**Six-axis arc welding robot with pedestal, torch and wire feed**

**Who needs it**
- Fabricators of frames and cabinets who run their own welding cells and repair them with their own fitters.
- Seams lie deep in fixtures, where loose cables snag and stop the line.

**What it must do**
- Reach 2,008 mm from the waist axis to the wrist centre, carrying 6 kg.
- Carry 10 N m of load moment about the fourth and fifth axes, and 5 N m about the last.
- Speeds: first three axes 180°/s, fourth and fifth 380°/s, last 550°/s.
- Waist travel ±150°; torch twist ±180°.
- Return to a taught point within ±0.1 mm.
- Weld at 350 A with 1.2 mm wire.
- Hold every axis when power fails. Stop when the torch hits something.

**What it must fit**
- Existing cabinet: three-phase 200 V, 4,900 W of motors.
- Mounting face 600 mm above a concrete floor; footprint on the floor within 600 mm square.
- Also sold without the pedestal: four M16 screws on a 300 mm square.
- Tool face to ISO 9409-1-63-4-M6; 15 kg wire spools to ISO 544; M6 contact tips.
- Complete station under 500 kg.

**Living with it**
- Spatter, fume and grinding dust, two shifts a day.
- Torch cable and drive wear parts changed on site with hand tools, without cutting any wiring.
- A fitter can restore an axis's zero after changing its motor.
- One person changes the spool from the floor; its centre no higher than 1.4 m.

**Business**
- 500 a year. Middle of the market: price matters, but an hour's stoppage matters more.
- We are a robot builder with a machine shop and a jobbing foundry. The volume won't repay large dies, and assembly is by fitters with one hoist.

**Design reasoning**

## What full stretch asks

The links are 185 mm forward to the shoulder, 760 mm to the elbow, then 230 mm up and 1,038 mm out to the wrist. In line they give 185 + 760 + √(230² + 1,038²) = 2,008 mm.

I estimate 38 kg for the lower arm, 28 for the elbow, 10 for the feeder and its brackets, 12 for the forearm and 3 for the wrist. With 6 kg of load, the shoulder holds 9.81 × (38 × 0.38 + 38 × 0.76 + 12 × 1.5 + 9 × 2.0) ≈ 780 N m. Inertia about the waist is about 130 kg m². These two numbers size the big drives.

## Where cables and motors go

| Choice | Taken | Alternative | Why it loses |
|---|---|---|---|
| Torch cable | Through the hollow fourth and sixth axes | Loop outside the forearm | The slack that roll and twist need would hang beside the arm and snag in fixtures |
| Wrist | One beam beside the cable | Fork | A second 38 mm tine adds about 40 mm of width and shuts the cable in |
| Elbow drive | Motor and reducer at the elbow | Motor low down, with a parallel link | The link restricts folding; the 13.3 kg saved is only 99 N m at the shoulder |
| Twist motor | In a hood behind the wrist | On the wrist | Puts a 116 mm long motor beside the torch |
| Waist harness | Up the axis, then over an arch | Straight up only | 170° over 240 mm is 708°/m; the cable is rated 360°/m |

The feeder sits behind the elbow, in line with the forearm, so the wire's path to the torch is short. The spool stands on the turret and turns with the arm. Its centre is 600 + 605 = 1,205 mm above the floor.

## Six drives against their loads

| Axis | Load, N m | Motor and total ratio | Rated / peak, N m | Speed |
|---|---|---|---|---|
| Waist | inertia only | 1,200 W, 119.8 | 520 / 1,550 | 225°/s |
| Shoulder | 780 | 1,800 W, 125.2 | 910 / 2,500 | 205°/s |
| Elbow | about 200 | 1,200 W, 126 | 410 / 1,000 | 220°/s |
| Roll | 10, plus about 5 for the one-sided beam | 400 W, 80.5 | 35 / 105 | 430°/s |
| Bend | about 12 | 150 W, 80.1 | 17 / 52 | 430°/s |
| Twist | 5 | 150 W, 51.2 | 13 / 16 | 630°/s |

The waist's peak gives 1,550 / 130 ≈ 12 rad/s², so it reaches full speed in about a third of a second.

The first three axes use cycloidal reducers, whose angular-contact bearings are also the joint bearings. Roll and bend use hollow strain-wave units. Twist is limited by its small gears and bearings: its motor could give 0.48 × 51.2 × 0.8 = 20 N m.

Every motor has a brake. At the shoulder it holds 12 × 125.2 = 1,500 N m, nearly twice the load.

## Driving the torch through the bend joint

The twist belt turns a shaft inside a 20 mm quill, which passes through the bend unit's 21 mm bore without touching it. A bevel pair and a spur pair then turn the hollow spindle. This leaves the spindle free for the torch cable, at the price of backlash.

The spur mesh is set to 0.04 mm by sliding the bearing ring, which is then dowelled. On a 38.4 mm pitch radius that is 3.6 arcmin; the bevels add 1.3. The contact tip's end is 92 mm off the axis, so it has 0.13 mm of play in all.

## Twelve lines through a turning waist

The lines are gripped under the base's deck and again on a stay on the turntable. Between the grips they lie untied and greased: 240 mm straight up, about 250 mm over the arch and roughly 100 mm of tail. The shortest has about 570 mm, so ±170° twists it by 298°/m. All this length lies inside the robot, because it is also sold without its pedestal.

Past the waist, the harness runs in a 46 mm conduit, and welding current and gas in a separate 24 mm one. Both bow out over the shoulder and elbow, so that no pose pulls them tight.

In the roll axis, a fixed plastic liner keeps the cables off the fast hollow shaft. The wrist leads have connectors at both ends.

## Stiff where it stands, light where it swings

Iron suits the base and turret, which hardly add to the swinging load. Everything cast beyond the shoulder is aluminium. The lower arm's two 11 mm flanks alone keep bending below 20 MPa at the shoulder's 2,500 N m peak; sand-cast A356-T6 bears about 60 in fatigue. The reducer screws bear on hardened washers there, because the arm is soft under a screw head.

| Pieces | Material | Process | What it asks of the shape |
|---|---|---|---|
| Base, turntable, turret | Ductile iron | Sand cast, milled | Draft; machined seats and pilots |
| Lower arm, elbow housing, forearm tube, wrist beam, wrist housing | Aluminium A356, T6 | Sand cast, milled | Room for cores; 48 mm core windows in the arm's web |
| Cast covers | Aluminium A356 | Sand cast, faced | Flat seats to face |
| Waist gears, twist gear, transfer shaft | 16MnCr5 | Turned, hobbed, case hardened, ground | Ground seats in line with the teeth |
| Roll and cross shafts, quill, spindle | 42CrMo4 | Turned, ground | Shoulders for the bearings |
| Roll flange, bearing ring, torch mount and clamp | Aluminium 6061-T6 | Turned or milled | Simple outlines |
| Pedestal | S235 | Laser-cut plates, sawn tube, welded | Top faced after welding |
| Brackets, stays, lids | S235 or DC01 | Laser cut, some bent | One thickness each |
| Cable liners and guide | Acetal | Sawn profile, turned or milled | Smooth cable ways |
| Torch body, neck and the neck's ends | Brass, copper | Turned; bent tube | Brazing sockets at the neck |

At 500 a year, sand patterns pay where large dies would not. Motors, reducers, bearings, seals, belts, feeder and shock sensor are bought.

## Building it, and opening it again

1. The waist reducer, turntable and turret are joined, then lowered over the base and its harness.
2. That unit goes on the pedestal's two locating pins. The waist motor enters from above, under the turret cover.
3. Shoulder drive, lower arm and the finished elbow follow, then forearm and wrist. The wrist's gears are set on the bench.
4. The harness is led up the arm and plugged in at the elbow. Feeder, spool and torch come last. Units go on one at a time, so one hoist is enough.

For a new roll belt, the fitter unplugs the wrist leads, takes the torch cable off the feeder and draws back the cable bell. The belt then passes round the bearing. The wrist belts lie under one cover with seven screws.

Across every joint, two 4 mm holes line up at zero for a pin gauge. A crash into the waist stop bends a 22 mm pin, which can be renewed.

## Check against the brief

- **Reach:** met, 2,008 mm.
- **6 kg and load moments:** holding them is met by calculation, on estimated link masses; bearing life in motion is to be tested.
- **Speeds:** met; the slowest are 205, 430 and 630°/s.
- **Travel:** met, ±170° at the waist and ±205° at the torch.
- **±0.1 mm:** to be tested. The twist play is the weak spot: it alone takes ±0.065 mm, and the other five axes' shares must be added up before release.
- **Holding without power:** met while the belts are whole. A snapped belt cuts roll, bend or twist off from its brake, and the torch can then swing down on a fitter. So the manual must have all three belts renewed every two years, which is about 8,000 hours at two shifts a day, and the torch propped before anyone works beneath it. This stays open until the belts' life is worked out.
- **Torch collision:** to be tested; the sensor should open the stop circuit at about 30 N.
- **350 A and 1.2 mm wire:** the current path and bought parts are chosen for it; heating to be tested.
- **Cabinet:** met, 200 V and exactly 4,900 W.
- **Mounting:** met; 600 mm high, a 510 mm floor plate, and four M16 on 300 mm.
- **Tool face, spool and tip:** met. The spindle's rim is 80 mm, as the tool face's standard has it; one of 88 mm would be 8 mm too wide. The rim's zero holes lie 20 mm further in than the bearing ring's, so the pin gauge, which isn't in the model yet, must be stepped to reach them. The spool's 50.5 mm bore fits a 50 mm hub with a 9 mm pin 44.5 mm off its axis; the tip holder is tapped M6.
- **Mass:** met on estimate, about 410 kg.
- **Spool height:** met, 1,205 mm.
- **Dust and spatter:** covers and seals are fitted; to be tested.
- **Site repairs and zeroing:** provided for without cutting wires; times to be tested.
- **Price:** not costed; parts and hours must be priced for 500 a year.

Other weak spots remain. The waist reducer's main bearings see an estimated 2,150 N m of tilt in normal starts, of 2,450 allowed. The shoulder's full 2,500 N m peak would pass that, so its amplifier's torque limit must be set lower. Reducer ratings and the cables' twist rating must be confirmed with their suppliers. Very stiff lines may brush the turret wall at the end of travel, so the chosen ones must be tried there. The torch cable turns down into the wrist within about 75 mm, so its life must be tested. Roll and twist have no hard stops, so the controller alone limits them; what an overrun does to the cables has to be worked out.

design.py (build123d, millimetres) builds the pieces and their assembly, and ends with product, the parts list, where each made piece names the folder of its shop programs. Its other words: bodies: what moves as one, the first standing still; joins: how the copies of a body hold; joints: a tree, each at 0 in the pose drawn; couples: gears, screws, belts and cables; cables: drawn only; order: each copy with the way it comes from, and how far; show: about six seconds of the product at work; stands: false if it is held, hung or bolted down; mounted: what a wall, door or bench holds; yearly: how many are made in a year; spec: the ratings, loads, sizes and flows of such a product; drives: what moves each axis; tools: tool points with their payload; tolerances: datums, sizes and fits that matter, by piece. Part 1 of 6:

FILE: design.py
"""Six-axis through-arm arc welding robot, 2008 mm reach and 6 kg, on its pedestal with torch, wire feeder and spool."""

import math
from functools import cache
from typing import NamedTuple

from build123d import *


X, Y, Z = Vector(1, 0, 0), Vector(0, 1, 0), Vector(0, 0, 1)

# ---------------------------------------------------------------- axes
PEDESTAL_H = 600
SHOULDER_X, SHOULDER_Z = -185, 530
ARM_L, ELBOW_OFFSET, FOREARM_L = 760, 230, 1038
LEAN, RISE = 21, 2.5  # lower arm back from upright, forearm up from level

FLOOR = Location()
BASE = Pos(0, 0, PEDESTAL_H)
ARM = BASE * Pos(SHOULDER_X, 0, SHOULDER_Z) * Rot(0, LEAN, 0)
ELBOW = ARM * Pos(0, 0, ARM_L) * Rot(0, RISE - LEAN, 0)
FORE = ELBOW * Pos(0, 0, ELBOW_OFFSET)
WRIST = FORE * Pos(-FOREARM_L, 0, 0)

# ---------------------------------------------------------------- standards
DRAFT = 1.2
PITCH = {3: 0.5, 4: 0.7, 5: 0.8, 6: 1, 8: 1.25, 10: 1.5, 12: 1.75, 16: 2}
CLEARANCE = {3: 3.4, 4: 4.5, 5: 5.5, 6: 6.6, 8: 9, 10: 11, 12: 13.5, 16: 18}
HEAD_D = {3: 5.5, 4: 7, 5: 8.5, 6: 10, 8: 13, 10: 16, 12: 18, 16: 24}
KEY_AF = {3: 2.5, 4: 3, 5: 4, 6: 5, 8: 6, 10: 8, 12: 10, 16: 14}
SPOT_D = {3: 6.5, 4: 8, 5: 10, 6: 11, 8: 15, 10: 20, 12: 20, 16: 34}
PILOT_PLAY, WIDE_PILOT_PLAY = 0.04, 0.08  # off each spigot's diameter
LEAD_IN, PRESS, SMALL_PRESS, SLIP, END_FLOAT = 0.5, 0.01, 0.008, 0.01, 0.5
EDGE_BREAK, SPOT_FACE = 0.5, 1.5  # chamfer of cut edges that a hand meets; depth of a screw's seat in a cast cover
CLINCH_D = 5.4  # hole for an M4 self-clinching nut
NIP = 0.1  # a clamped bearing stands proud of its seat by this much
CORD, GROOVE_W, GROOVE_DEPTH = 2.5, 3.4, 2  # O-rings of the gearboxes: 20% squeeze, 72% fill
WIDE_RING, NARROW_RING = 114, 60  # bores of the O-rings in faces
BELT_PITCH, BELT_T, PITCH_LINE = 3, 1.3, 0.38  # 3M timing belts
KEY_DEPTHS = {2: (1.2, 1), 3: (1.8, 1.4), 4: (2.5, 1.8), 5: (3, 2.3), 6: (3.5, 2.8)}  # DIN 6885, by the key's width: in the shaft, in the hub


# ---------------------------------------------------------------- bought drives
class Key(NamedTuple):
    """A parallel key with the seat and keyway of DIN 6885; it lies along z, on the x side of its shaft."""
    shaft_d: float
    width: int
    length: float

    @property
    def floor(self):
        return self.shaft_d / 2 - KEY_DEPTHS[self.width][0]

    @property
    def top(self):
        return self.floor + self.width

    @property
    def keyway(self):
        return self.shaft_d / 2 + KEY_DEPTHS[self.width][1]


class Motor(NamedTuple):
    watts: int
    rpm: tuple  # rated, highest
    brake_nm: float
    kg: float
    frame: float
    body_l: float
    cap_d: float
    cap_l: float
    flange_t: float
    pilot_d: float
    pilot_h: float
    pcd: float
    screw: int
    shaft_d: float
    shaft_l: float
    key_w: int
    key_l: float

    @property
    def key(self):
        return Key(self.shaft_d, self.key_w, self.key_l)


SHOULDER_MOTOR = Motor(1800, (2000, 5000), 12, 9.0, 130, 165, 104, 40, 14, 110, 5, 145, 8, 22, 48, 6, 32)
MAIN_MOTOR = Motor(1200, (2000, 5000), 9, 7.0, 130, 108, 104, 36, 14, 110, 5, 145, 8, 22, 48, 6, 32)
ROLL_MOTOR = Motor(400, (3000, 6000), 1.3, 1.6, 60, 92, 54, 22, 7, 50, 2.5, 70, 4, 14, 26, 5, 18)
WRIST_MOTOR = Motor(150, (3000, 6000), 0.48, 0.8, 40, 96, 36, 20, 5, 30, 2.5, 46, 4, 8, 30, 3, 22)


class Reducer(NamedTuple):
    """Along z from the flange's motor-side face toward the output."""
    kind: str
    ratio: float
    kg: float
    flange_d: float
    flange_t: float
    pilot_d: float
    pilot_l: float
    case_end: float
    out_d: float
    out_end: float
    bore: float
    case_pcd: float
    out_pcd: float


J1 = Reducer("hollow cycloidal reducer RV-100C", 36.75, 19.5, 250, 25, 210, 17, 39, 176, 47, 72, 230, 142)
J2 = Reducer("cycloidal reducer RV-160N", 125.21, 22.1, 238, 30, 200, 24, 58, 170, 76, 42, 220, 135)
J3 = Reducer("cycloidal reducer RV-42N", 126, 6.3, 159, 20, 132, 20, 40, 112, 54, 42, 146, 84)
J4 = Reducer("hollow strain wave reducer SHF-32-50", 51, 3.1, 142, 10, 116, 30, 10, 110, 27, 36, 132, 100)  # with the flexspline held, one more than its name
J5 = Reducer("hollow strain wave reducer SHF-20-50", 51, 1.0, 90, 8, 72, 8, 8, 70, 26, 21, 84, 62)
J4_INPUT_D, J4_INPUT_L, J5_INPUT_D, J5_INPUT_L, INPUT_NOSE_WALL = 45, 50, 30, 24, 2
J4_KEY, J5_KEY, ROLL_KEY, SMALL_KEY = Key(J4_INPUT_D, 4, 10), Key(J5_INPUT_D, 4, 10), Key(45, 4, 14), Key(8, 2, 8)  # the hollow shafts' walls take a key of 4


class Connector(NamedTuple):
    """A round plug, and its socket, which is set in from behind a wall and held by a thin nut."""
    thread: int
    pitch: float
    nut_af: float
    spot_d: float
    plug_d: float
    plug_l: float


HYBRID, SIGNAL = Connector(16, 1.5, 24, 30, 19, 42), Connector(8, 1, 13, 18, 10, 32)


class Gear(NamedTuple):
    module: float
    teeth: int
    width: float
    shift: float = 0
    backlash: float = 0.08


WAIST_PINION, WAIST_GEAR = Gear(2, 23, 20), Gear(2, 75, 16)
# The twist axis's spur teeth are ground after hardening and set to 0.04 of backlash by sliding the bearing ring; the bevels come lapped, and are set by shims.
TWIST_PINION, TWIST_GEAR = Gear(0.8, 15, 11, 0.3, 0.02), Gear(0.8, 96, 9, -0.3, 0.02)
BEVEL_PINION, BEVEL_WHEEL = Gear(0.8, 15, 4.5, 0, 0.015), Gear(0.8, 30, 4.5, 0, 0.015)
ROLL_TEETH, BEND_TEETH, TWIST_TEETH = (38, 60), (28, 44), (18, 72)  # motor pulley, driven pulley
ROLL_BELT_W, WRIST_BELT_W, ROLL_HUB_L, WRIST_HUB_L = 9, 6, 8, 6

# ---------------------------------------------------------------- pedestal
PLATE_T, FOOT_PLATE_W, TOP_PLATE_W, VENT_D = 20, 510, 400, 40
COLUMN_W, COLUMN_WALL, COLUMN_R = 260, 8, 12
TOP_PLATE_T, UNFACED_W = PLATE_T - 1, 120  # the top is faced after welding, all but its middle
PLATE_TOOLING, TOOLING_D = 80, 6.6  # four holes in the middle of each plate hold it on the mill
COLUMN_L = PEDESTAL_H - PLATE_T - TOP_PLATE_T
ANCHOR_PITCH, ANCHOR_L = 215, 62  # a further 110 of each stud is bonded into the concrete
ANCHORS = [(i * ANCHOR_PITCH, j * ANCHOR_PITCH) for i in (-1, 0, 1) for j in (-1, 0, 1) if i or j]

# ---------------------------------------------------------------- base and waist
FOOT_W, FOOT_T, FOOT_BOLTS = 356, 28, 300
DRUM_R, DRUM_H, DRUM_WALL = 190, 160, 12
DECK_LOW, DECK_TOP, DRAIN_D, DRAIN_PCD = 50, 73, 6.6, 280
BOX_X0, BOX_X1, BOX_W, BOX_Z0, BOX_Z1 = 204, 322, 232, 15, 194
LID_T, SIDE_PLATE_T = 2, 4
EARTH_AT, LUG_T = (263, -84, 166), 1
LID_X = (BOX_X0 + BOX_X1) / 2
SOCKET_Y, SOCKET_Z, SOCKET_D = -45, 92, 56
GAS_INLET, WELD_INLET, INLET_D = (55, 122), (55, 68), 16  # y, z on the connector plate
GREASE_PORT, GREASE_OUTLET, GREASE_ELBOW_H, GREASE_ELBOW_L = (0, 43), (20, 56), 18, 22  # the waist's old grease leaves under the reducer, by a tube to the connector plate
BOARD_L, BOARD_W, BOARD_T, BOARD_HOLES, BOARD_PLUG, STANDOFF_H = 60, 110, 1.6, (50, 100), (18, 41), 8
CELLS, CELL_RIVET = [(-11, -10), (11, -10)], (6, 23.2)  # two AA holders, Keystone 2460
SLEEVE_D, SLEEVE_BORE, SLEEVE_L, SLEEVE_COLLAR_D, SLEEVE_NOSE = 60, 53, 160, 64, 56
TABLE_R, TABLE_LOW, TABLE_TOP, TABLE_BOSS_R, TABLE_WEB = 195, 163, 205, 136, 185
J1_SEAT = DECK_TOP + J1.out_end
WAIST_CENTRES = WAIST_GEAR.module * (WAIST_PINION.teeth + WAIST_GEAR.teeth) / 2
WAIST_GEAR_Z, WAIST_GEAR_PCD, PINION_Z, PINION_HUB_D, PINION_L = 157, 86, 155, 38, 36
SLEEVE_SEAL, WAIST_BEARING, WAIST_BEARING_Z = (SLEEVE_D, 75, 8), (70, 90, 10), 182  # 6814
TURRET_PCD, DOWEL_D, DOWEL_L = 326, 10, 24
FOOT_DOWEL_PCD, FOOT_DOWEL_ANGLE, BASE_CLIP_X = 380, 35, 105
# One degree past the waist's range a dog meets the sleeve of the stop pin. In a crash the pin bends, and is renewed.
STOP_R, STOP_BOSS_TOP, STOP_PIN_D, STOP_PIN_SEAT, STOP_SLEEVE_D, STOP_SLEEVE_L, STOP_DOG_W = 155, 114, 22, 32, 30, 50, 18
CARRIER_WASHER = (10.5, 18, 1.6)  # hardened, under the screws that bear on the aluminium arm

# ---------------------------------------------------------------- turret and shoulder
TURRET_R, TURRET_SHOULDER, TURRET_TOP, TURRET_WALL, TURRET_COVER_T = 186, 305, 410, 10, 5
UPRIGHT_R, UPRIGHT_Y0, UPRIGHT_Y1 = 133, -12, 85
SHELF_Y, SHELF_LOW, SHELF_TOP, SHELF_FRONT, SHELF_REAR = 244, 212, 296, -155, 222
TURRET_REAR = [(92, -38, 89), (112, 34, 68)]
TURRET_PLANS = {215: [(-125, 50, 30), (-140, 0, 36), (-60, -47, 80)], 415: [(-250, 58, 22), (-238, 0, 42), (-140, -47, 80)], 490: [(-285, 58, 22), (-290, 12, 18), (-160, 30, 38)]}
J2_SEAT = 52
CONDUIT_X, CONDUIT_Y, CONDUIT_D = -40, 172, 46
CLIP_T, CLIP_EYE, CLIP_Y = 1, 33, CONDUIT_Y - CONDUIT_D / 2 - 1
CLIP_W, GRIP_L, GRIP_SQUEEZE = 15, 21, 0.5  # in a clip on each side of the waist a split rubber insert grips each line
BUNDLE = {"waist": (10, -15, 0), "shoulder": (10, -10, -11), "shoulder encoder": (5, -2, -17), "elbow": (9, -3, 5), "roll": (8, -12, 11), "bend": (8, -2, 16), "twist": (8, 8, 14),
          "lamp": (3, 6, 5), "sensor": (4, 15, -10), "feeder": (6, 17, -3), "welding": (14, 4, -7), "gas": (8, 15, 6)}  # each line's diameter, lane and layer
# From the base's grip the lines rise on the axis to under the turret's roof, and arch down to the turret's grip. They lie untied and greased, and twist along all of this way.
ARCH_R, ARCH_Z, ARCH_SWEEP, ARCH_TURN = 65, 302, 220, 15  # the arch is turned toward the near side, so that it has room to lean both ways
TWIST_RATING = 360  # degrees a metre each way, of every line through the waist
ARCH_STAY_T, ARCH_STAY_W, ARCH_STAY_FOOT, ARCH_STAY_RIM, ARCH_STAY_ANGLE = 4, 60, 26, 9, 270 - ARCH_SWEEP
ARCH_STAY_SCREWS, ARCH_STAY_PINS, STAY_PIN, STAY_PIN_SEAT, STAY_PIN_PLAY = 20, 44, (5, 12), 8, 0.3
STAY_CLIP_EYE = 36  # the long tab leaves room for a driver that holds its screw
FAN = {"waist": (-49, -61, 217, -45), "shoulder": (-33, -49, 220, -25), "shoulder encoder": (-56, -38, 236, -40), "elbow": (-52, 7, 211, 45), "roll": (-51, 0, 221, 60), "bend": (-74, 21, 213, 80),
       "twist": (-93, 11, 211, 90), "lamp": (-85, 11, 222, 75), "sensor": (-89, 12, 232, 75), "feeder": (-86, 11, 227, 70), "welding": (-56, 15, 222, 50),
       "gas": (-90, 14, 218, 80)}  # x, y, z and heading of each line where they part on the turntable, past the grip
LEAD_HOLE, LEAD_D = (-32, -127, 382), 24
# The folded robot hangs in a three-leg sling: two eyebolts, and a hoist ring in the lug at the front. The bracket is for lashing it down.
LIFT_X, LIFT_Y, LIFT_T = 108, 208, 8
NEAR_EYE, LUG_X, LUG_Y0, LUG_Z = (93, -155, 346), -252, -22, 305
TERMINAL_X, TERMINAL_Z = 178, 254
POST_W, POST_WALL, POST_X, POST_Y, POST_Z0, POST_Z1, POST_BOLTS = 45, 3, 22, -145, 308, 580, (326, 368)
SPOOL_X, SPOOL_Z, SPOOL_D, SPOOL_W = 48, 605, 270, 103
SPOOL_BORE, SPOOL_PIN_HOLE, SPOOL_PIN_R = 50.5, 10, 44.5  # ISO 544: the least bore, and the least drive hole with its distance from the axis
SPOOL_HUB_D, SPOOL_PIN_D, SPOOL_PIN_L = 50, 9, 14  # the pin takes the hub's brake to the spool
OUTLET_T, OUTLET_L, OUTLET_W, OUTLET_TAB, OUTLET_ANGLE, OUTLET_EYE, OUTLET_FLANGE = 6, 268, 76, 95, 24, 58, (62, 32, 2)
GUARD_R, GUARD_T, GUARD_W, GUARD_ARC, GUARD_BACK_T = 155, 2, 128, 260, 3

# ---------------------------------------------------------------- lower arm
ARM_PARTING, ARM_WALL, ARM_CORNER = 128, 11, 19
ARM_ROWS = [(40, -94, 102, 108, 164), (130, -78, 105, 107, 203), (215, -65, 104, 106, 212), (300, -62, 102, 106, 209), (390, -62, 102, 106, 205),
            (480, -62, 102, 105, 201), (570, -62, 101, 101, 197), (660, -66, 99, 94, 186), (745, -84, 92, 88, 152)]  # z, x0, x1, y0, y1
SKIRT_R, SKIRT_Y, SKIRT_T, TOP_HUB_R, TOP_HUB_Y = 155, 95, 13, 100, 66
CHANNEL_X, CHANNEL_W, CHANNEL_FLOOR, WEB_T, TOP_WEB_Y = 20, 88, 148, 8, 109
COVER_Z, COVER_Y, COVER_L, COVER_W, COVER_T, COVER_SLOPE = 185, 217, 450, 126, 2, 2.5
PAD_W, PAD_T, PAD_SCREW, PADS = 62, 5, 9, [(12, 102, 205), (-7, 92, 601)]
ARM_BOSS = (-66, 149, 552)
DOG_T, DOG_W, DOG_FROM, DOG_ARC, DOG_ENDS = 2, 12, 140, 156, (4, 11)

# ---------------------------------------------------------------- elbow and roll
CHEEK_R, CHEEK_Y0, CHEEK_Y1, CHEEK_TOP = 108, -22, 62, 110
J3_SEAT, CHEEK_POCKET = 36, (76, 70)
HOUSE_X0, HOUSE_X1, HOUSE_Y0, HOUSE_Y1, HOUSE_Z0, HOUSE_STEP, HOUSE_Z1 = -186, -10, -80, 165, 112, 150, 312
NOSE_R, NOSE_X, J4_SEAT = 79, -199, -178
ROLL_MOTOR_AT = (-64, -90, 114)
ROLL_PULLEY_X, ROLL_SHAFT_X, ROLL_SHAFT_D, ROLL_SHAFT_BORE, ROLL_SHAFT_L = -67, -146, 40, 36, 134
ROLL_SOCKET_D, ROLL_SOCKET_DEPTH, RUN_OUT_D, RUN_OUT_Z = 59, 18, 6, 14  # the keyway in the shaft's socket ends in a cross hole
ROLL_LINER_D, ROLL_LINER_WALL, ROLL_LINER_L = 34, 1.5, 218  # fast in the bell, it keeps the cables off the fast shaft; they twist in the forearm tube
# The wrist leads go in first: their plugs pass the liner's round channel, and the leads are then pushed through the slit into the crescent beside it. The torch cable follows.
TORCH_CHANNEL_D, OFF_AXIS, FIN_T, LINER_SLIT = 21, -5, 1, 7
LINER_LANES = {"bend": (10.5, -4.2), "twist": (10.5, 4.2), "sensor": (7.5, 10.8)}  # y, z
ROLL_BEARING, ROLL_BEARING_X = (ROLL_SHAFT_D, 52, 7), -20  # 6808
BELL_D, BELL_L, BELL_PILOT, BELL_PCD = 83, 16, 64, 74  # with the leads unplugged, the torch cable off its feeder and the bell drawn back, the roll belt passes round the bearing
MOTOR_PLATE_T, ROLL_BRACKET_W, ROLL_BRACKET_FOOT, ROLL_BRACKET_H, ROLL_BRACKET_SLOTS = 4, 64, 30, 100, [(-22, 23), (22, 23)]
BULGE_X0, BULGE_X1, BULGE_Y, BULGE_Z0, BULGE_Z1, SHELL_T = -187, -28, -137, 72, 266, 4
BULGE_WAIST, BULGE_CROWN, HOUSE_BROW_R = 196, (-160, -76), 45  # the cover narrows from its waist to its crown
INLET_X, INLET_Y, ELBOW_COVER_T, HOOD_SADDLE_Y, HOOD_SADDLE_Z = -62, HOUSE_Y1 + CLIP_T + CONDUIT_D / 2, 6, 226, 150
ELBOW_CLIP_Z, CONDUIT_END_Z = 136, 155  # the harness conduit is clipped to the elbow housing, under the cover's hood
BRACKET_T, FEEDER_SHELF_T, INSULATOR_T, FEEDER_FOOT_T = 8, 8, 4, 8
FEEDER_BUSH_T, FEEDER_BUSH_HOLE = 4, 13  # the bushes run on through the insulator: 4 of creepage at the least
FEEDER_X0, FEEDER_X1 = 240, 420
FEEDER_Z = CHEEK_TOP + BRACKET_T + FEEDER_SHELF_T + INSULATOR_T
LAMP_AT = (-88, 60, HOUSE_Z1 + 3)
BACK_WALL_X, SOCKET_SEAT_X, SOCKET_SUNK, SOCKET_NOSE, SOCKET_BACK = -32, -18, 4, 10, 12
ELBOW_PORTS = {"feeder": (128, 196), "bend": (128, 228), "twist": (128, 260), "sensor": (151, 273)}  # y, z of the sockets where the forearm's and the feeder's leads plug in

# ---------------------------------------------------------------- forearm
FLANGE_W, FLANGE_R, FLANGE_T, FLANGE_BOLTS = 150, 13, 14, 124
ROLL_FLANGE_X, ROLL_FLANGE_T, LINER_SEAT_D, LINER_LIP_D, SPIGOT_H = -203, 15, ROLL_LINER_D + 0.6, ROLL_LINER_D - 2, 3
TUBE_X0, TUBE_X1, TUBE_R, TUBE_BORE, TUBE_PILOT = ROLL_FLANGE_X - ROLL_FLANGE_T, -630, 71, 126, 130
TUBE_L = TUBE_X0 - TUBE_X1
LIP_CHAMFER = 1.5  # where the leads leave the roll flange
STRIP_X0, STRIP_L, STRIP_T, STRIP_ARC = -258, 346, 1.5, 84
BEAM_Y0, BEAM_Y1, BEAM_FLOOR, BEAM_WALL, BEAM_COVER_Y = 62, 100, 69, 10, 130
BEAM = [(-FOREARM_L - 5, 3, 55), (-644, 53, 13), (-644, 115, 13), (-800, 98, 30)]
BEAM_SCREWS = [(-638.5, 48.5), (-775, 15), (-915, -18), (-1092, 8), (-953, 79.5), (-812, 119.5), (-639, 120)]
HOOD_X, HOOD_Y, HOOD_Z0, HOOD_Z1, MOTOR_DECK = -812, -50, 45, 127, 88
HOOD_ROWS = [(66, -850, 112), (36, -826, 119), (0, -816, 122), (HOOD_Y, -808, 123)]  # y, front, height there
BEND_MOTOR_AT, TWIST_MOTOR_AT = (-772, MOTOR_DECK, 74), (-688, MOTOR_DECK, 93)
MOTOR_PLATE_L, MOTOR_PLATE_W, MOTOR_PLATE_SLOTS = 80, 42, [(-33, 9), (33, -9)]  # the slots lie clear of both belts
J5_SEAT, BEND_PULLEY_Y, TWIST_PULLEY_Y = 76, 93, 124
GUIDE_X, GUIDE_L, GUIDE_W, GUIDE_BORE = -678, 44, 56, 30
HATCH_X, HATCH_Y, HATCH_L, HATCH_W = -684, 74, 72, 30
WELL_L, WELL_W, WELL_FLOOR, WELL_ROOF = 48, 22, 44, 67  # under the hatch, where the wrist motors are plugged in
LEAD_SOCKET, LEAD_PLUG, LEAD_PLUG_PITCH = (44, 18, 10), (14, 14, 17), 26
LAND_L, LAND_W, LAND_H = 84, 36, 2  # milled, under each motor plate

# ---------------------------------------------------------------- wrist and torch
DISC_R, DISC_Y0, DISC_Y1, CAP_R, CAP_T = 64, 28, 60, 42, 1.5
BARREL_R, BARREL_TOP, BARREL_LOW = 57, -24, -66
GEAR_ROOM_D, GEAR_ROOM_TOP, BEVEL_ROOM_D, THROAT_D = 84, -39, 40, 40
BARREL_PLUG_Z, GREASE_WAY_Y, DISC_PLUG_Y, DISC_PLUG_ANGLE = -33, -36, 48, 217  # grease goes in at the barrel, past the spur pair, the open transfer bearings and the bevels, and out at the disc
THROAT_SEAL, LINER_TOP, LINER_NECK_D, LINER_BORE, GEAR_NECK_L, END_SEAL_W = (36, 47, 7), -30, 32, 29, 13, 7
TRANSFER_Y = TWIST_GEAR.module * (TWIST_PINION.teeth + TWIST_GEAR.teeth) / 2
TRANSFER_BEARING, CROSS_BEARING, SPINDLE_BEARING, SPINDLE_SEAL = (8, 19, 6), (8, 16, 5), (50, 66, 8), (55, 68, 8)  # 698, 688, RA5008
TRANSFER_SEATS, TRANSFER_LOW, TRANSFER_L, CROSS_SEATS, CROSS_Y = (-39, -28), -54, 49, (65, 103), 53
KEEPER_T, KEEPER_BORE, KEEPER_SCREWS, PINION_ROOM_D = 1.5, 15.5, [(-13, 31), (13, 31)], 20
SHIM_D, SHIM_T, WHEEL_SHIM_L, WHEEL_HUB_D, WHEEL_BACK, WHEEL_KEY_Z = 10, 1, 7, 16, 15, 10.5
PINION_STUB_D, PINION_STUB_L, BEVEL_HUB_D, CROSS_PIN_D, CROSS_PIN_Y, PULLEY_KEY_Z = 5, 9.5, 11, 2, 60, 5.5
HUB_SEAT_D, HUB_SEAT_L, HUB_SEAT_PLAY = 7, 5, 0.3  # the stub is thicker under the pinion's hub, where the pin passes; the hub bears on the collar, clear of the step
QUILL_D, QUILL_FLANGE_T, QUILL_MOUTH, QUILL_SHOULDER, QUILL_SEAL = 20, 2, 17, 12.5, (8, 14, 4)  # carries the cross shaft through the bend reducer without touching it
RING_D, RING_H, RING_SPIGOT, RING_PCD, RETAINER_T, RETAINER_PCD = 120, 27, 6, 102, 2, 74.5
RING_PLAY, RING_DOWEL, RING_DOWEL_ANGLES, SPINDLE_SHOULDER = 0.3, (5, 35), (30, 210), 53  # the ring is dowelled once the mesh is set
TWIST_GEAR_Z, TWIST_GEAR_WEB, TWIST_GEAR_PCD = -44, 7, 43
TOOL_Z, TOOL_D, TOOL_T, TOOL_BORE = -106, 80, 11, 36
TOOL_PCD, TOOL_RECESS, TOOL_PIN = 63, (40, 6), (6, 12)  # ISO 9409-1-63-4-M6, with its rim of 80
MOUNT_D, MOUNT_T, MOUNT_SPIGOT = 76, 12, 5
LEG_X, LEG_T, LEG_W, LEG_L = 22, 14, 30, 113
CLAMP_H, CLAMP_W, CLAMP_NOSE, CLAMP_BORE, CLAMP_SLIT, CLAMP_BEVEL = 47, 42, -27, 26, 2, 2
CLAMP_LOW = TOOL_Z - MOUNT_T - LEG_L
BUSH_BORE, BUSH_COLLAR, BUSH_L = 22, 2, 20  # two bushes insulate the live torch from its clamp
TORCH_PIN, TORCH_PIN_X = (6, 20), 8  # between the bushes, it clocks body, clamp and leg together
# The cable nut draws the ferrule's collar, and so its cone into the torch body's mouth; an O-ring on its spigot seals the gas. The nut stays clear of the bush by its draw.
BUSH_TOP, CABLE_NUT_DRAW, CABLE_NUT_L, CABLE_NUT_HEX, CABLE_THREAD = CLAMP_LOW + CLAMP_H + BUSH_COLLAR, 2, 28, 16, 20
FERRULE_L, FERRULE_SHANK, FERRULE_COLLAR, FERRULE_CONE, FERRULE_SPIGOT = 32, 14, (18, 5), (16.5, 3), (13, 11.5)  # diameter, and length from the body's end
FERRULE_RING, FERRULE_RING_Z = (10, 1.8), -7.5
BOOT_R, BOOT_TIE_Z, SENSOR_PLUG_D, SENSOR_PLUG_L, SENSOR_PLUG_Z, SENSOR_LEAD_ANGLE = 20, 16, 7, 13.5, 11.5, 135
STUB_NOSE_D, STUB_END, STUB_RING, STUB_RING_Z = 14, 16, (11, 1.8), 13.3  # O-rings sit on the stubs' thinner noses, clear of the set screws' holes
SENSOR_TOP, SENSOR_L, SENSOR_STUB_D, SENSOR_STUB_L, NECK_NUT_L = -250, 74, 18, 9, 27
BODY_D, NECK_NUT_D, STUB_SCREW_Z, STUB_SCREW_ANGLES = 38, 34, 5, (90, 180)
TENON_W, TENON_H, TENON_R = 5, 2.5, 12  # on both ends of the sensor, they clock the neck
# The braid's lugs point sideways, so that it lies in a loose bow beside the sensor: 21 of slack, of which a tilt of 10 degrees takes 9.
BRAID_D, BRAID_FLAT, BRAID_LUG_T, BRAID_LUG_Z, BRAID_LUG_L, BRAID_BARREL_D, BRAID_BARREL_L, BRAID_LEAN = 10, 1.5, 4, 6, 23, 13, 12, 20
NECK_D, NECK_WALL, NECK_R, NECK_ANGLE, NECK_STRAIGHTS, NECK_SOCKET, NECK_SLEEVE_T = 14, 3.5, 50, 36, (26, 47), 8, 1.5
NECK_END_D, NECK_END_L, NOZZLE_SEAT, NOZZLE_L, NOZZLE_SEAM, TIP_L = 19.5, 20, 4, 77, 29, 32
# The copper tip holder is a wear part: it screws into the neck's end by M10x1, and its collar seats there and passes on current and heat.
HOLDER_L, HOLDER_STEM_D, HOLDER_COLLAR_D, HOLDER_COLLAR, HOLDER_STUB_D, HOLDER_STUB_L, RELIEF_L, RELIEF_CUT = 49, 10.5, 15, 2.5, 10, 11.5, 3, 1.6
HOLDER_THREAD, HOLDER_THREAD_END, NOZZLE_THREAD, NOZZLE_THREAD_L = 12, 16, 16, 15  # M12x1 and M16x1, with the insulator between them
HOLDER_BORE, NOZZLE_BORE, HOLDER_FLATS = (6.2, 24), (15, 56), (9, 29, 35)  # diameter and end of each drilling; across the flats, z0, z1
GAS_HOLES, GAS_HOLE_D, GAS_HOLE_Z = 6, 2, 21


# ---------------------------------------------------------------- places
def facing(point, way, turn=0):
    """A place at the point with its z along the way."""
    return Plane(point, x_dir=Y if abs(way.X) > 0.9 else X, z_dir=way).location * Rot(0, 0, turn)


def spaced(count, start=0):
    return [start + 360 * k / count for k in range(count)]


def clustered(each, step, start=0):
    """Three groups of angles, as on a cycloidal reducer's carrier."""
    return [a + step * (k - (each - 1) / 2) for a in spaced(3, start) for k in range(each)]


def polar(radius, angle):
    return radius * math.cos(math.radians(angle)), radius * math.sin(math.radians(angle))


def circle(centre, axis, pcd, angles):
    """Points on a bolt circle about a main axis."""
    u, v = (Y, Z) if axis.X else (X, Z) if axis.Y else (X, Y)
    return [Vector(centre) + u * a + v * b for a, b in (polar(pcd / 2, angle) for angle in angles)]


def corners(length, width):
    return [(i * length / 2, j * width / 2) for i, j in ((-1, -1), (1, -1), (1, 1), (-1, 1))]


def on(body, frame, way, points):
    return [(body, frame * facing(point, way)) for point in points]


def motor_spots(body, place, motor, count=4):
    return on(body, place, -Z, circle((0, 0, -motor.flange_t), Z, motor.pcd, spaced(count, 45)))


def case_spots(body, place, unit, count, start=0):
    return on(body, place, Z, circle((0, 0, unit.flange_t), Z, unit.case_pcd, spaced(count, start)))


def on_arch(angle):
    """A place in the harness's arch, with z along the lines and x outward."""
    return BASE * Rot(0, 0, ARCH_TURN) * Pos(-ARCH_R, 0, ARCH_Z) * Rot(0, -angle, 0) * Pos(ARCH_R, 0, 0)


J1_AT = BASE * facing((0, 0, J1_SEAT), -Z)
J2_AT = BASE * facing((SHOULDER_X, J2_SEAT, SHOULDER_Z), Y)
J3_AT = ELBOW * facing((0, J3_SEAT, 0), Y)
J4_AT = FORE * facing((J4_SEAT, 0, 0), -X)
J5_AT = WRIST * facing((0, J5_SEAT + J5.flange_t, 0), -Y)
M1_AT = BASE * facing((WAIST_CENTRES, 0, TABLE_TOP), -Z, 90)
M2_AT = BASE * facing((SHOULDER_X, UPRIGHT_Y0, SHOULDER_Z), Y)
M3_AT = ELBOW * facing((0, CHEEK_Y0, 0), Y)
M4_AT = ELBOW * facing(ROLL_MOTOR_AT, X)
M5_AT = FORE * facing(BEND_MOTOR_AT, Y)
M6_AT = FORE * facing(TWIST_MOTOR_AT, Y)
PINION_AT = BASE * facing((WAIST_CENTRES, 0, PINION_Z), Z, -90)
WAIST_GEAR_AT = BASE * facing((0, 0, WAIST_GEAR_Z), Z, -90 / WAIST_GEAR.teeth)
LID_AT = BASE * Pos(LID_X, 0, BOX_Z1)
BOARD_AT = LID_AT * facing((0, 0, LID_T - STANDOFF_H), -Z)
PANEL_AT = BASE * facing((BOX_X1, 0, 0), X)
SOCKET_AT = PANEL_AT * Pos(SOCKET_Y, SOCKET_Z, SIDE_PLATE_T)
GREASE_ELBOW_AT = BASE * facing((*GREASE_PORT, DECK_LOW + 2), -Z)
SIDE_PLATE_AT = BASE * facing((0, SHELF_Y + SIDE_PLATE_T, 0), -Y)
TERMINAL_AT = BASE * facing((TERMINAL_X, SHELF_Y + SIDE_PLATE_T, TERMINAL_Z), Y, 180)
SHOULDER_BUFFERS = [Pos(-190, 163, 243) * Rot(0, -68, 0), Pos(SHOULDER_X, 0, SHOULDER_Z) * Rot(0, 101.5, 0) * facing((125.5, 142, 405), -X)]
ELBOW_REAR_BUFFER = Rot(0, -107, 0) * facing((121, 138, -95), -X)
OUTLET_AT = BASE * facing((SPOOL_X, POST_Y - POST_W, SPOOL_Z), -Y, OUTLET_ANGLE)
GUARD_AT = OUTLET_AT * Pos(0, 0, OUTLET_T) * Rot(0, 0, -OUTLET_ANGLE)
HUB_AT = GUARD_AT * Pos(0, 0, GUARD_BACK_T)
COVER_SEAT = Pos(CHANNEL_X, COVER_Y, COVER_Z) * Rot(COVER_SLOPE, 0, 0) * facing((0, 0, COVER_L / 2), Y)
COVER_AT = ARM * COVER_SEAT
PADS_AT = [ARM * facing(point, -Y) for point in PADS]
DOG_AT = ARM * facing((0, SKIRT_Y + SKIRT_T / 2, 0), -Y, DOG_FROM + DOG_ARC / 2)
ROLL_SHAFT_AT = FORE * facing((ROLL_SHAFT_X, 0, 0), X)
ROLL_PULLEY_AT = FORE * facing((ROLL_PULLEY_X, 0, 0), X)
ROLL_DRIVER_AT = M4_AT * facing((0, 0, ROLL_PULLEY_X - ROLL_MOTOR_AT[0] + 2 * ROLL_HUB_L + ROLL_BELT_W + 3), -Z)  # hub outward, so that the belt runs beside the bracket's screws
ROLL_FLANGE_AT = FORE * facing((ROLL_FLANGE_X, 0, 0), -X)
PORTS_AT = {lead: ELBOW * facing((SOCKET_SEAT_X, y, z), X) for lead, (y, z) in ELBOW_PORTS.items()}
PORT_KINDS = {lead: SIGNAL if lead == "sensor" else HYBRID for lead in ELBOW_PORTS}
TUBE_AT = FORE * Pos(TUBE_X1, 0, 0)
STRIP_AT = FORE * facing((STRIP_X0 - STRIP_L / 2, 0, 0), X)
HATCH_AT = FORE * facing((HATCH_X, HATCH_Y, 0), Y)
LEAD_SOCKET_AT = FORE * facing((HATCH_X, WELL_FLOOR, 0), Y)
LEAD_PLUGS = [LEAD_SOCKET_AT * Pos(side * LEAD_PLUG_PITCH / 2, 0, 4) for side in (-1, 1)]
BEND_PULLEY_AT = WRIST * facing((0, BEND_PULLEY_Y, 0), Y)
BEND_DRIVER_AT = M5_AT * Pos(0, 0, BEND_PULLEY_Y - MOTOR_DECK)
TWIST_PULLEY_AT = WRIST * facing((0, TWIST_PULLEY_Y, 0), -Y)
TWIST_DRIVER_AT = M6_AT * Pos(0, 0, TWIST_PULLEY_Y - MOTOR_DECK - 2 * WRIST_HUB_L - WRIST_BELT_W - 3)
BEVEL_PINION_AT = WRIST * facing((0, TRANSFER_Y, 0), Y, 90)
BEVEL_WHEEL_AT = WRIST * facing((0, TRANSFER_Y, 0), -Z, 90)
CROSS_SHAFT_AT = WRIST * facing((0, CROSS_Y, 0), Y)
TRANSFER_AT = WRIST * facing((0, TRANSFER_Y, TRANSFER_LOW), Z, -90)
CROSS_PIN_AT = WRIST * facing((BEVEL_HUB_D / 2, CROSS_PIN_Y, 0), X)
TORCH_PIN_AT = WRIST * facing((TORCH_PIN_X, 0, CLAMP_LOW + CLAMP_H / 2), X)
RING_AT = WRIST * facing((0, 0, BARREL_LOW), -Z)
TWIST_GEAR_AT = WRIST * facing((0, 0, TWIST_GEAR_Z), -Z, 180 / TWIST_GEAR.teeth)
CABLE_NUT_AT = WRIST * Pos(0, 0, BUSH_TOP + CABLE_NUT_DRAW)
BOOT_AT = CABLE_NUT_AT * facing((0, 0, CABLE_NUT_HEX), Z, SENSOR_LEAD_ANGLE)
SENSOR_PLUG_AT = BOOT_AT * Pos(BOOT_R + SENSOR_PLUG_D / 2, 0, SENSOR_PLUG_Z)
SENSOR_AT = WRIST * facing((0, 0, SENSOR_TOP), -Z)
NECK_NUT_AT = SENSOR_AT * Pos(0, 0, SENSOR_L)
BRAID_LUGS = [WRIST * facing((0, BRAID_FLAT - d / 2, z), -Y, 180 + lean)
              for d, z, lean in ((BODY_D, SENSOR_TOP + BRAID_LUG_Z, BRAID_LEAN), (NECK_NUT_D, SENSOR_TOP - SENSOR_L - BRAID_LUG_Z, -BRAID_LEAN))]
NECK_AT = NECK_NUT_AT * Pos(0, 0, NECK_NUT_L - NECK_SOCKET)
NECK_END_AT = NECK_AT * Pos(NECK_R, 0, NECK_STRAIGHTS[0]) * Rot(0, NECK_ANGLE, 0) * Pos(-NECK_R, 0, NECK_STRAIGHTS[1] - NECK_SOCKET)
HOLDER_AT = NECK_END_AT * Pos(0, 0, NECK_END_L)

ARCH_END = on_arch(ARCH_SWEEP) * Pos(0, 0, GRIP_L / 2)
ARCH_SEAT = ARCH_END * Pos(CONDUIT_D / 2 + CLIP_T, 0, 0)
ARCH_STAY_LEG = (ARCH_SEAT.position.Z - PEDESTAL_H - TABLE_TOP - ARCH_STAY_T) / math.sin(math.radians(ARCH_STAY_ANGLE))  # from the stay's bend up to its clip
ARCH_STAY_AT = ARCH_SEAT * Pos(0, ARCH_STAY_W / 2 - ARCH_STAY_RIM - STAY_CLIP_EYE, ARCH_STAY_LEG) * Rot(0, ARCH_SWEEP, 180) * Pos(0, 0, -ARCH_STAY_T)
STAY_CLIP_AT = ARCH_SEAT * facing((0, 0, 0), -X, 180)
STAY_PINS = [(ARCH_STAY_RIM - ARCH_STAY_FOOT, side * ARCH_STAY_PINS / 2, 0) for side in (-1, 1)]

CLIPS = [("turret", BASE * facing((CONDUIT_X + 14, CLIP_Y, 264), Y, 153)), *[("lower arm", ARM * facing((CHANNEL_X, CLIP_Y, z), Y)) for z in (290, 610)],
         ("base", BASE * facing((BASE_CLIP_X, 0, DECK_LOW), -Z, 90)), ("elbow", ELBOW * facing((INLET_X, HOUSE_Y1, ELBOW_CLIP_Z), Y, 180))]
GRIP_AT = BASE * facing((BASE_CLIP_X, 0, DECK_LOW - CLIP_T - CONDUIT_D / 2), X)
TURRET_GRIP_AT = ARCH_END * facing((0, 0, 0), -Z, ARCH_TURN - 90)

# Z brackets with saddles grip the welding conduit, which runs along their y. It rises from the one on the turret, so that its bow swings clear over the base's box.
WELD_CONDUIT_D = 24
STAY_T, STAY_W, STAY_H, STAY_TOP, STAY_FOOT, SADDLE_BORE, SADDLE_SCREWS = 3, 30, 22, 68, 23, WELD_CONDUIT_D - GRIP_SQUEEZE, 42
STAY_SCREWS = [(STAY_TOP / 2 + 15, side * 8, STAY_T) for side in (-1, 1)]
COVER_STAYS = [Pos(14, y, COVER_T) * Rot(0, 0, 180) for y in (195, -170)]
COVER_NUTS = [tuple((at * Pos(p)).position)[:2] for at in COVER_STAYS for p in STAY_SCREWS]
STAYS = [("turret", BASE * facing((-30, SHELF_Y + SIDE_PLATE_T, 275), Y, 130)),
         *[("lower arm", COVER_AT * at) for at in COVER_STAYS],
         ("elbow", ELBOW * facing((-48, HOUSE_Y1 + ELBOW_COVER_T, 270), Y, 180))]
HOOD_SADDLE = ("elbow", ELBOW * facing((INLET_X, HOOD_SADDLE_Y, HOOD_SADDLE_Z), Y, 180))


# ---------------------------------------------------------------- fastenings
# Screws and set screws go in with medium thread lock, which also seals the plugs; the hub screws, which pass acrylic, have a nylon patch instead.
# Covers and the wrist's flanges are bedded in liquid sealant. Neither film is drawn
class Screws(NamedTuple):
    """Cap screws: each place lies under a head. They pass the grip, and enter the tapped piece."""
    size: int
    length: float
    grip: float
    through: tuple
    into: str
    places: list
    sunk: float = 0  # depth of the spot face or counterbore
    washer: float = 0
    further: float = 0  # the tap drill goes on by this much, into a gearbox
    overrun: float = 0  # the tap goes on by this much, right through a flange
    standard: str = "ISO4762"
    hole: float = 0  # where it is wider than the usual clearance


def radial(body, frame, radius, angles, heights):
    return [(body, frame * Rot(0, 0, a) * facing((radius, 0, h), X)) for a in angles for h in heights]


FLANGE_SPOTS = corners(FLANGE_BOLTS, FLANGE_BOLTS)
BULGE_SCREWS = [(-144, -90, 249), (-92, -90, 249)]
SCREWS = {
    "Foot bolt": Screws(16, 50, FOOT_T + 1, ("Base",), "Pedestal top", on("base", BASE, Z, [(x, y, FOOT_T + 1) for x, y in corners(FOOT_BOLTS, FOOT_BOLTS)]), 3, 3),
    "Lid screw": Screws(4, 10, LID_T, ("Box lid",), "Base", on("base", LID_AT, Z, [(x, y, LID_T) for x, y in corners(92, 204)])),
    "Board screw": Screws(3, 8, BOARD_T, ("Battery board",), "", on("base", BOARD_AT, Z, [(x, y, BOARD_T) for x, y in corners(*BOARD_HOLES)])),
    "Earth screw": Screws(5, 10, LUG_T, (), "Base", on("base", BASE, Z, [Vector(EARTH_AT) + Z * LUG_T]), 3, LUG_T),
    "Panel screw": Screws(5, 12, SIDE_PLATE_T, ("Connector plate",), "Base", on("base", PANEL_AT, Z, [(y, z, SIDE_PLATE_T) for y in (-98, 98) for z in (32, 102, 172)])),
    "Socket screw": Screws(4, 8, 4, ("Harness socket",), "Connector plate", on("base", SOCKET_AT, Z, [(x, y, 4) for x, y in corners(66, 66)])),
    "Waist carrier screw": Screws(12, 40, DECK_TOP - DECK_LOW - 2, ("Base",), "Waist reducer carrier", on("base", BASE, -Z, circle((0, 0, DECK_LOW + 2), Z, J1.out_pcd, clustered(3, 24, 60))), 3),
    "Waist case screw": Screws(10, 40, J1.flange_t, ("Waist reducer case",), "Turntable", case_spots("turret", J1_AT, J1, 12, 15)),
    "Waist gear screw": Screws(5, 25, WAIST_GEAR.width, ("Waist gear",), "Waist reducer input", on("waist gear", WAIST_GEAR_AT, Z, circle((0, 0, WAIST_GEAR.width), Z, WAIST_GEAR_PCD, spaced(6)))),
    "Waist motor screw": Screws(8, 25, MAIN_MOTOR.flange_t, (), "Turntable", motor_spots("turret", M1_AT, MAIN_MOTOR)),
    "Turret screw": Screws(12, 35, TABLE_TOP - TABLE_WEB - 2, ("Turntable",), "Turret", on("turret", BASE, -Z, circle((0, 0, TABLE_WEB + 2), Z, TURRET_PCD, range(55, 306, 25))), 3, overrun=4),
    "Tooling plug": Screws(8, 10, 0, (), "Turntable", on("turret", BASE, Z, circle((0, 0, TABLE_TOP), Z, 136, (125, 235))), further=24),
    "Waist grease plug": Screws(8, 10, 0, (), "Turntable", on("turret", BASE, Z, circle((0, 0, TABLE_TOP), Z, 184, (-53, 53))), further=50),
    "Turret cover screw": Screws(5, 12, TURRET_COVER_T - SPOT_FACE, ("Turret cover",), "Turret",
                                 on("turret", BASE, Z, [(x, y, TURRET_TOP + TURRET_COVER_T - SPOT_FACE) for x, y in ((26, -112), (126, -110), (171, -30), (171, 25), (95, 92), (26, 84))]), SPOT_FACE),
    "Side plate screw": Screws(5, 12, SIDE_PLATE_T, ("Turret side plate",), "Turret", on("turret", SIDE_PLATE_AT, -Z, [(-146, 221), (40, 218), (SHELF_REAR - 8, 220), (SHELF_REAR - 8, 288), (20, 290), (-146, 267)])),

    "Base clip screw": Screws(5, 10, 2 * CLIP_T, (), "Base", on(*CLIPS[3], Z, [(CLIP_EYE, 0, 2 * CLIP_T)])),
    "Turret clip screw": Screws(5, 10, 2 * CLIP_T, (), "Turret", on(*CLIPS[0], Z, [(CLIP_EYE, 0, 2 * CLIP_T)])),
    "Arm clip screw": Screws(5, 10, 2 * CLIP_T, (), "Lower arm", [spot for clip in CLIPS[1:3] for spot in on(*clip, Z, [(CLIP_EYE, 0, 2 * CLIP_T)])]),
    "Elbow clip screw": Screws(5, 12, 2 * CLIP_T, (), "Elbow housing", on(*CLIPS[4], Z, [(CLIP_EYE, 0, 2 * CLIP_T)])),
    "Harness stay screw": Screws(5, 12, ARCH_STAY_T, ("Harness stay",), "Turntable",
                                 on("turret", ARCH_STAY_AT, Z, [(ARCH_STAY_RIM - ARCH_STAY_FOOT, side * ARCH_STAY_SCREWS / 2, ARCH_STAY_T) for side in (-1, 1)])),
    "Stay clip screw": Screws(5, 10, 2 * CLIP_T, (), "Harness stay", on("turret", STAY_CLIP_AT, Z, [(STAY_CLIP_EYE, 0, 2 * CLIP_T)])),
    "Shoulder case screw": Screws(10, 45, J2.flange_t, ("Shoulder reducer case",), "Turret", case_spots("turret", J2_AT, J2, 12, 15)),
    "Shoulder motor screw": Screws(8, 25, SHOULDER_MOTOR.flange_t, (), "Turret", motor_spots("turret", M2_AT, SHOULDER_MOTOR)),
    "Shoulder input screw": Screws(6, 60, 48, ("Shoulder reducer input",), "Shoulder motor rotor", on("shoulder rotor", M2_AT, Z, [(0, 0, SHOULDER_MOTOR.shaft_l + 48)])),
    "Shoulder grease plug": Screws(6, 10, 0, (), "Turret", on("turret", BASE, -Y, circle((SHOULDER_X, UPRIGHT_Y0, SHOULDER_Z), Y, 184, (92, 180))), further=24),
    "Shoulder carrier screw": Screws(10, 35, 18 + CARRIER_WASHER[2], ("Lower arm",), "Shoulder reducer carrier",
                                     on("lower arm", ARM, Y, circle((0, CHANNEL_FLOOR - 2 + CARRIER_WASHER[2], 0), Y, J2.out_pcd, clustered(6, 18, 60))), 3, CARRIER_WASHER[2]),
    "Hub grease plug": Screws(8, 10, 0, (), "Lower arm", on("lower arm", ARM, Y, [(0, CHANNEL_FLOOR, -12), (0, TOP_WEB_Y, ARM_L - 12), (0, TOP_WEB_Y, ARM_L + 12)]), further=24),
    "Skirt plug": Screws(6, 10, 0, (), "Lower arm", on("lower arm", ARM, Y, [(-29, 124, -130)]), 6),
    "Harness cover screw": Screws(5, 12, COVER_T, ("Harness cover",), "Lower arm", on("lower arm", COVER_AT, Z, [(x, y, COVER_T) for x in (-54, 54) for y in (-208, 0, 208)])),
    "Pad screw": Screws(4, 12, PAD_T, (), "Lower arm", [spot for at in PADS_AT for spot in on("lower arm", at, Z, [(s, s, PAD_T) for s in (-PAD_SCREW, PAD_SCREW)])]),
    "Dog screw": Screws(5, 10, DOG_T, ("Limit dog",), "Lower arm", radial("lower arm", DOG_AT, SKIRT_R + DOG_T, [side * (DOG_ARC / 2 - a) for side in (-1, 1) for a in DOG_ENDS], (0,))),
    "Elbow carrier screw": Screws(10, 35, 17 + CARRIER_WASHER[2], ("Lower arm",), "Elbow reducer carrier",
                                  on("lower arm", ARM, Y, circle((0, TOP_WEB_Y - 2 + CARRIER_WASHER[2], ARM_L), Y, J3.out_pcd, clustered(3, 30, 90))), 3, CARRIER_WASHER[2]),
    "Elbow case screw": Screws(6, 30, J3.flange_t, ("Elbow reducer case",), "Elbow housing", case_spots("elbow", J3_AT, J3, 16, 11.25)),
    "Elbow motor screw": Screws(8, 30, MAIN_MOTOR.flange_t, (), "Elbow housing", motor_spots("elbow", M3_AT, MAIN_MOTOR)),
    "Elbow input screw": Screws(6, 60, 48, ("Elbow reducer input",), "Main motor rotor", on("elbow rotor", M3_AT, Z, [(0, 0, MAIN_MOTOR.shaft_l + 48)])),
    "Elbow grease plug": Screws(8, 10, 0, (), "Elbow housing", on("elbow", ELBOW, X, [(CHEEK_R - 3, 0, 0)]), 3, further=37),  # on the reducer's motor side; the arm's hub has the outlet
    "Roll case screw": Screws(5, 20, J4.flange_t, ("Roll reducer case",), "Elbow housing", case_spots("elbow", J4_AT, J4, 12, 15)),
    "Roll motor screw": Screws(4, 12, ROLL_MOTOR.flange_t, (), "Roll motor bracket", motor_spots("elbow", M4_AT, ROLL_MOTOR)),
    "Roll bracket screw": Screws(5, 12, MOTOR_PLATE_T, (), "Elbow housing", on("elbow", ELBOW, -Y, [(ROLL_MOTOR_AT[0] + x, CHEEK_Y0 - MOTOR_PLATE_T, ROLL_MOTOR_AT[2] + z) for z, x in ROLL_BRACKET_SLOTS])),
    "Front plug": Screws(8, 10, 0, (), "Elbow housing", on("elbow", ELBOW, -X, [(HOUSE_X0 + 2, y, 144) for y in (15, 62)]), 3),
    "Bell screw": Screws(4, 12, 5, ("Cable bell",), "Elbow housing", on("elbow", FORE, X, circle((HOUSE_X1 + 5, 0, 0), X, BELL_PCD, spaced(3, 90)))),
    "Bulge screw": Screws(5, 20, 10, ("Roll motor cover",), "Elbow housing", on("elbow", ELBOW, -Y, BULGE_SCREWS), 10, overrun=3),
    "Bulge tab screw": Screws(5, 12, 5, ("Roll motor cover",), "Elbow housing", on("elbow", ELBOW, -Y, [(x, CHEEK_Y0 - 5, 64) for x in (-145, -108)])),
    "Elbow cover screw": Screws(5, 16, ELBOW_COVER_T - SPOT_FACE, ("Elbow cover",), "Elbow housing",
                                on("elbow", ELBOW, Y, [(x, HOUSE_Y1 + ELBOW_COVER_T - SPOT_FACE, z) for x, z in ((-172, 298), (-26, 299), (-175, 170), (-125, 123), (-24, 236))]), SPOT_FACE),
    "Feeder bracket screw": Screws(8, 20, BRACKET_T, ("Feeder bracket",), "Elbow housing", on("elbow", ELBOW, Z, [(62 + x, 20 + y, CHEEK_TOP + BRACKET_T) for x, y in corners(40, 52)])),
    "Shelf screw": Screws(8, 16, FEEDER_SHELF_T, ("Feeder shelf",), "Feeder bracket", on("elbow", ELBOW, Z, [(185 + x, 8 + y, FEEDER_Z - INSULATOR_T) for x, y in corners(60, 30)])),
    "Feeder screw": Screws(8, 25, FEEDER_BUSH_T + FEEDER_FOOT_T + INSULATOR_T, ("Wire feeder", "Feeder insulator"), "Feeder shelf", on("elbow", ELBOW, Z, [(x, y, FEEDER_Z + FEEDER_FOOT_T + FEEDER_BUSH_T) for x, y in ((FEEDER_X0 - 12, -50), (FEEDER_X1 + 12, -50), (FEEDER_X1 + 12, 20))]), hole=FEEDER_BUSH_HOLE),
    "Roll output screw": Screws(5, 12, 6, ("Roll flange",), "Roll reducer output", on("forearm", ROLL_FLANGE_AT, Z, circle((0, 0, 8), Z, J4.out_pcd, spaced(16))), 10),
    "Tube bolt": Screws(10, 30, FLANGE_T, ("Forearm tube",), "Roll flange", on("forearm", FORE, -X, [(TUBE_X0 - FLANGE_T, y, z) for y, z in FLANGE_SPOTS])),
    "Beam bolt": Screws(10, 30, FLANGE_T, ("Wrist beam",), "Forearm tube", on("forearm", FORE, -X, [(TUBE_X1 - FLANGE_T, y, z) for y, z in FLANGE_SPOTS if min(y, z) < 0])),
    "Beam back bolt": Screws(10, 30, FLANGE_T, ("Forearm tube",), "Wrist beam", on("forearm", FORE, X, [(TUBE_X1 + FLANGE_T, *FLANGE_SPOTS[2])])),
    "Tube cover screw": Screws(4, 10, STRIP_T, ("Tube cover",), "Forearm tube", radial("forearm", STRIP_AT, TUBE_R + STRIP_T, (-35, 35), (-161, 0, 161))),
    "Guide screw": Screws(5, 60, GUIDE_W - 6, ("Cable guide",), "Wrist beam", on("forearm", FORE, -Y, [(GUIDE_X, 6 - GUIDE_W / 2, z) for z in (-21, 21)]), 6),
    "Hatch screw": Screws(4, 8, LID_T, ("Beam hatch",), "Wrist beam", on("forearm", HATCH_AT, Z, [(30, -9, LID_T), (30, 9, LID_T), (-30, 0, LID_T)])),
    "Lead socket screw": Screws(3, 16, LEAD_SOCKET[2], ("Lead socket",), "Wrist beam", on("forearm", LEAD_SOCKET_AT, Z, [(0, y, LEAD_SOCKET[2]) for y in (-4.5, 4.5)])),
    "Wrist motor screw": Screws(4, 10, WRIST_MOTOR.flange_t, (), "", [spot for at in (M5_AT, M6_AT) for spot in motor_spots("forearm", at, WRIST_MOTOR, 2)]),
    "Motor plate screw": Screws(4, 10, MOTOR_PLATE_T, (), "Wrist beam", [spot for at in (M5_AT, M6_AT) for spot in on("forearm", at, Z, [(x, y, MOTOR_PLATE_T) for x, y in MOTOR_PLATE_SLOTS])]),
    "Bend case screw": Screws(3, 14, J5.flange_t, ("Bend reducer case",), "Wrist beam", on("forearm", J5_AT, -Z, circle((0, 0, 0), Z, J5.case_pcd, spaced(12, 15)))),
    "Beam cover screw": Screws(4, 14, 6, ("Beam cover",), "Wrist beam", on("forearm", FORE, Y, [(x, BEAM_Y1 + 6, z) for x, z in BEAM_SCREWS])),
    "Bend output screw": Screws(3, 30, 24, ("Wrist housing",), "Bend reducer output", on("wrist", WRIST, -Y, circle((0, DISC_Y0 + 6, 0), Y, J5.out_pcd, spaced(16, -22.5)[:11])), 6),  # the barrel covers the other five holes
    "Cap screw": Screws(3, 8, CAP_T, ("Wrist cap",), "Wrist housing", on("wrist", WRIST, -Y, circle((0, DISC_Y0 - CAP_T, 0), Y, 74, (34, 146)))),
    "Barrel plug": Screws(4, 8, 0, (), "Wrist housing", radial("wrist", WRIST, BARREL_R - 4, [270], [BARREL_PLUG_Z]), 2, further=10),
    "Ring screw": Screws(4, 30, RING_H - 5, ("Bearing ring",), "Wrist housing", on("wrist", RING_AT, Z, circle((0, 0, RING_H - 5), Z, RING_PCD, spaced(6))), 5),
    "Retainer screw": Screws(3, 8, RETAINER_T, ("Bearing retainer",), "Bearing ring", on("wrist", RING_AT, -Z, circle((0, 0, -RING_SPIGOT - RETAINER_T), Z, RETAINER_PCD, spaced(6)))),
    "Keeper screw": Screws(3, 6, KEEPER_T, ("Bearing keeper",), "Wrist housing", on("wrist", WRIST, -Z, [(x, y, GEAR_ROOM_TOP - KEEPER_T) for x, y in KEEPER_SCREWS]), standard="ISO7380"),
    "Twist gear screw": Screws(3, 12, TWIST_GEAR_WEB, ("Twist gear",), "Twist spindle", on("flange", TWIST_GEAR_AT, -Z, circle((0, 0, 0), Z, TWIST_GEAR_PCD, spaced(6)))),
    "Mount screw": Screws(6, 20, MOUNT_T, ("Torch mount",), "Twist spindle", on("flange", WRIST, -Z, circle((0, 0, TOOL_Z - MOUNT_T), Z, TOOL_PCD, spaced(4, 45))), overrun=3),
    "Leg screw": Screws(5, 16, 6, ("Torch mount",), "Torch leg", on("flange", WRIST, Z, [(LEG_X + LEG_T / 2, y, TOOL_Z - MOUNT_T + 6) for y in (-8, 8)]), 6),
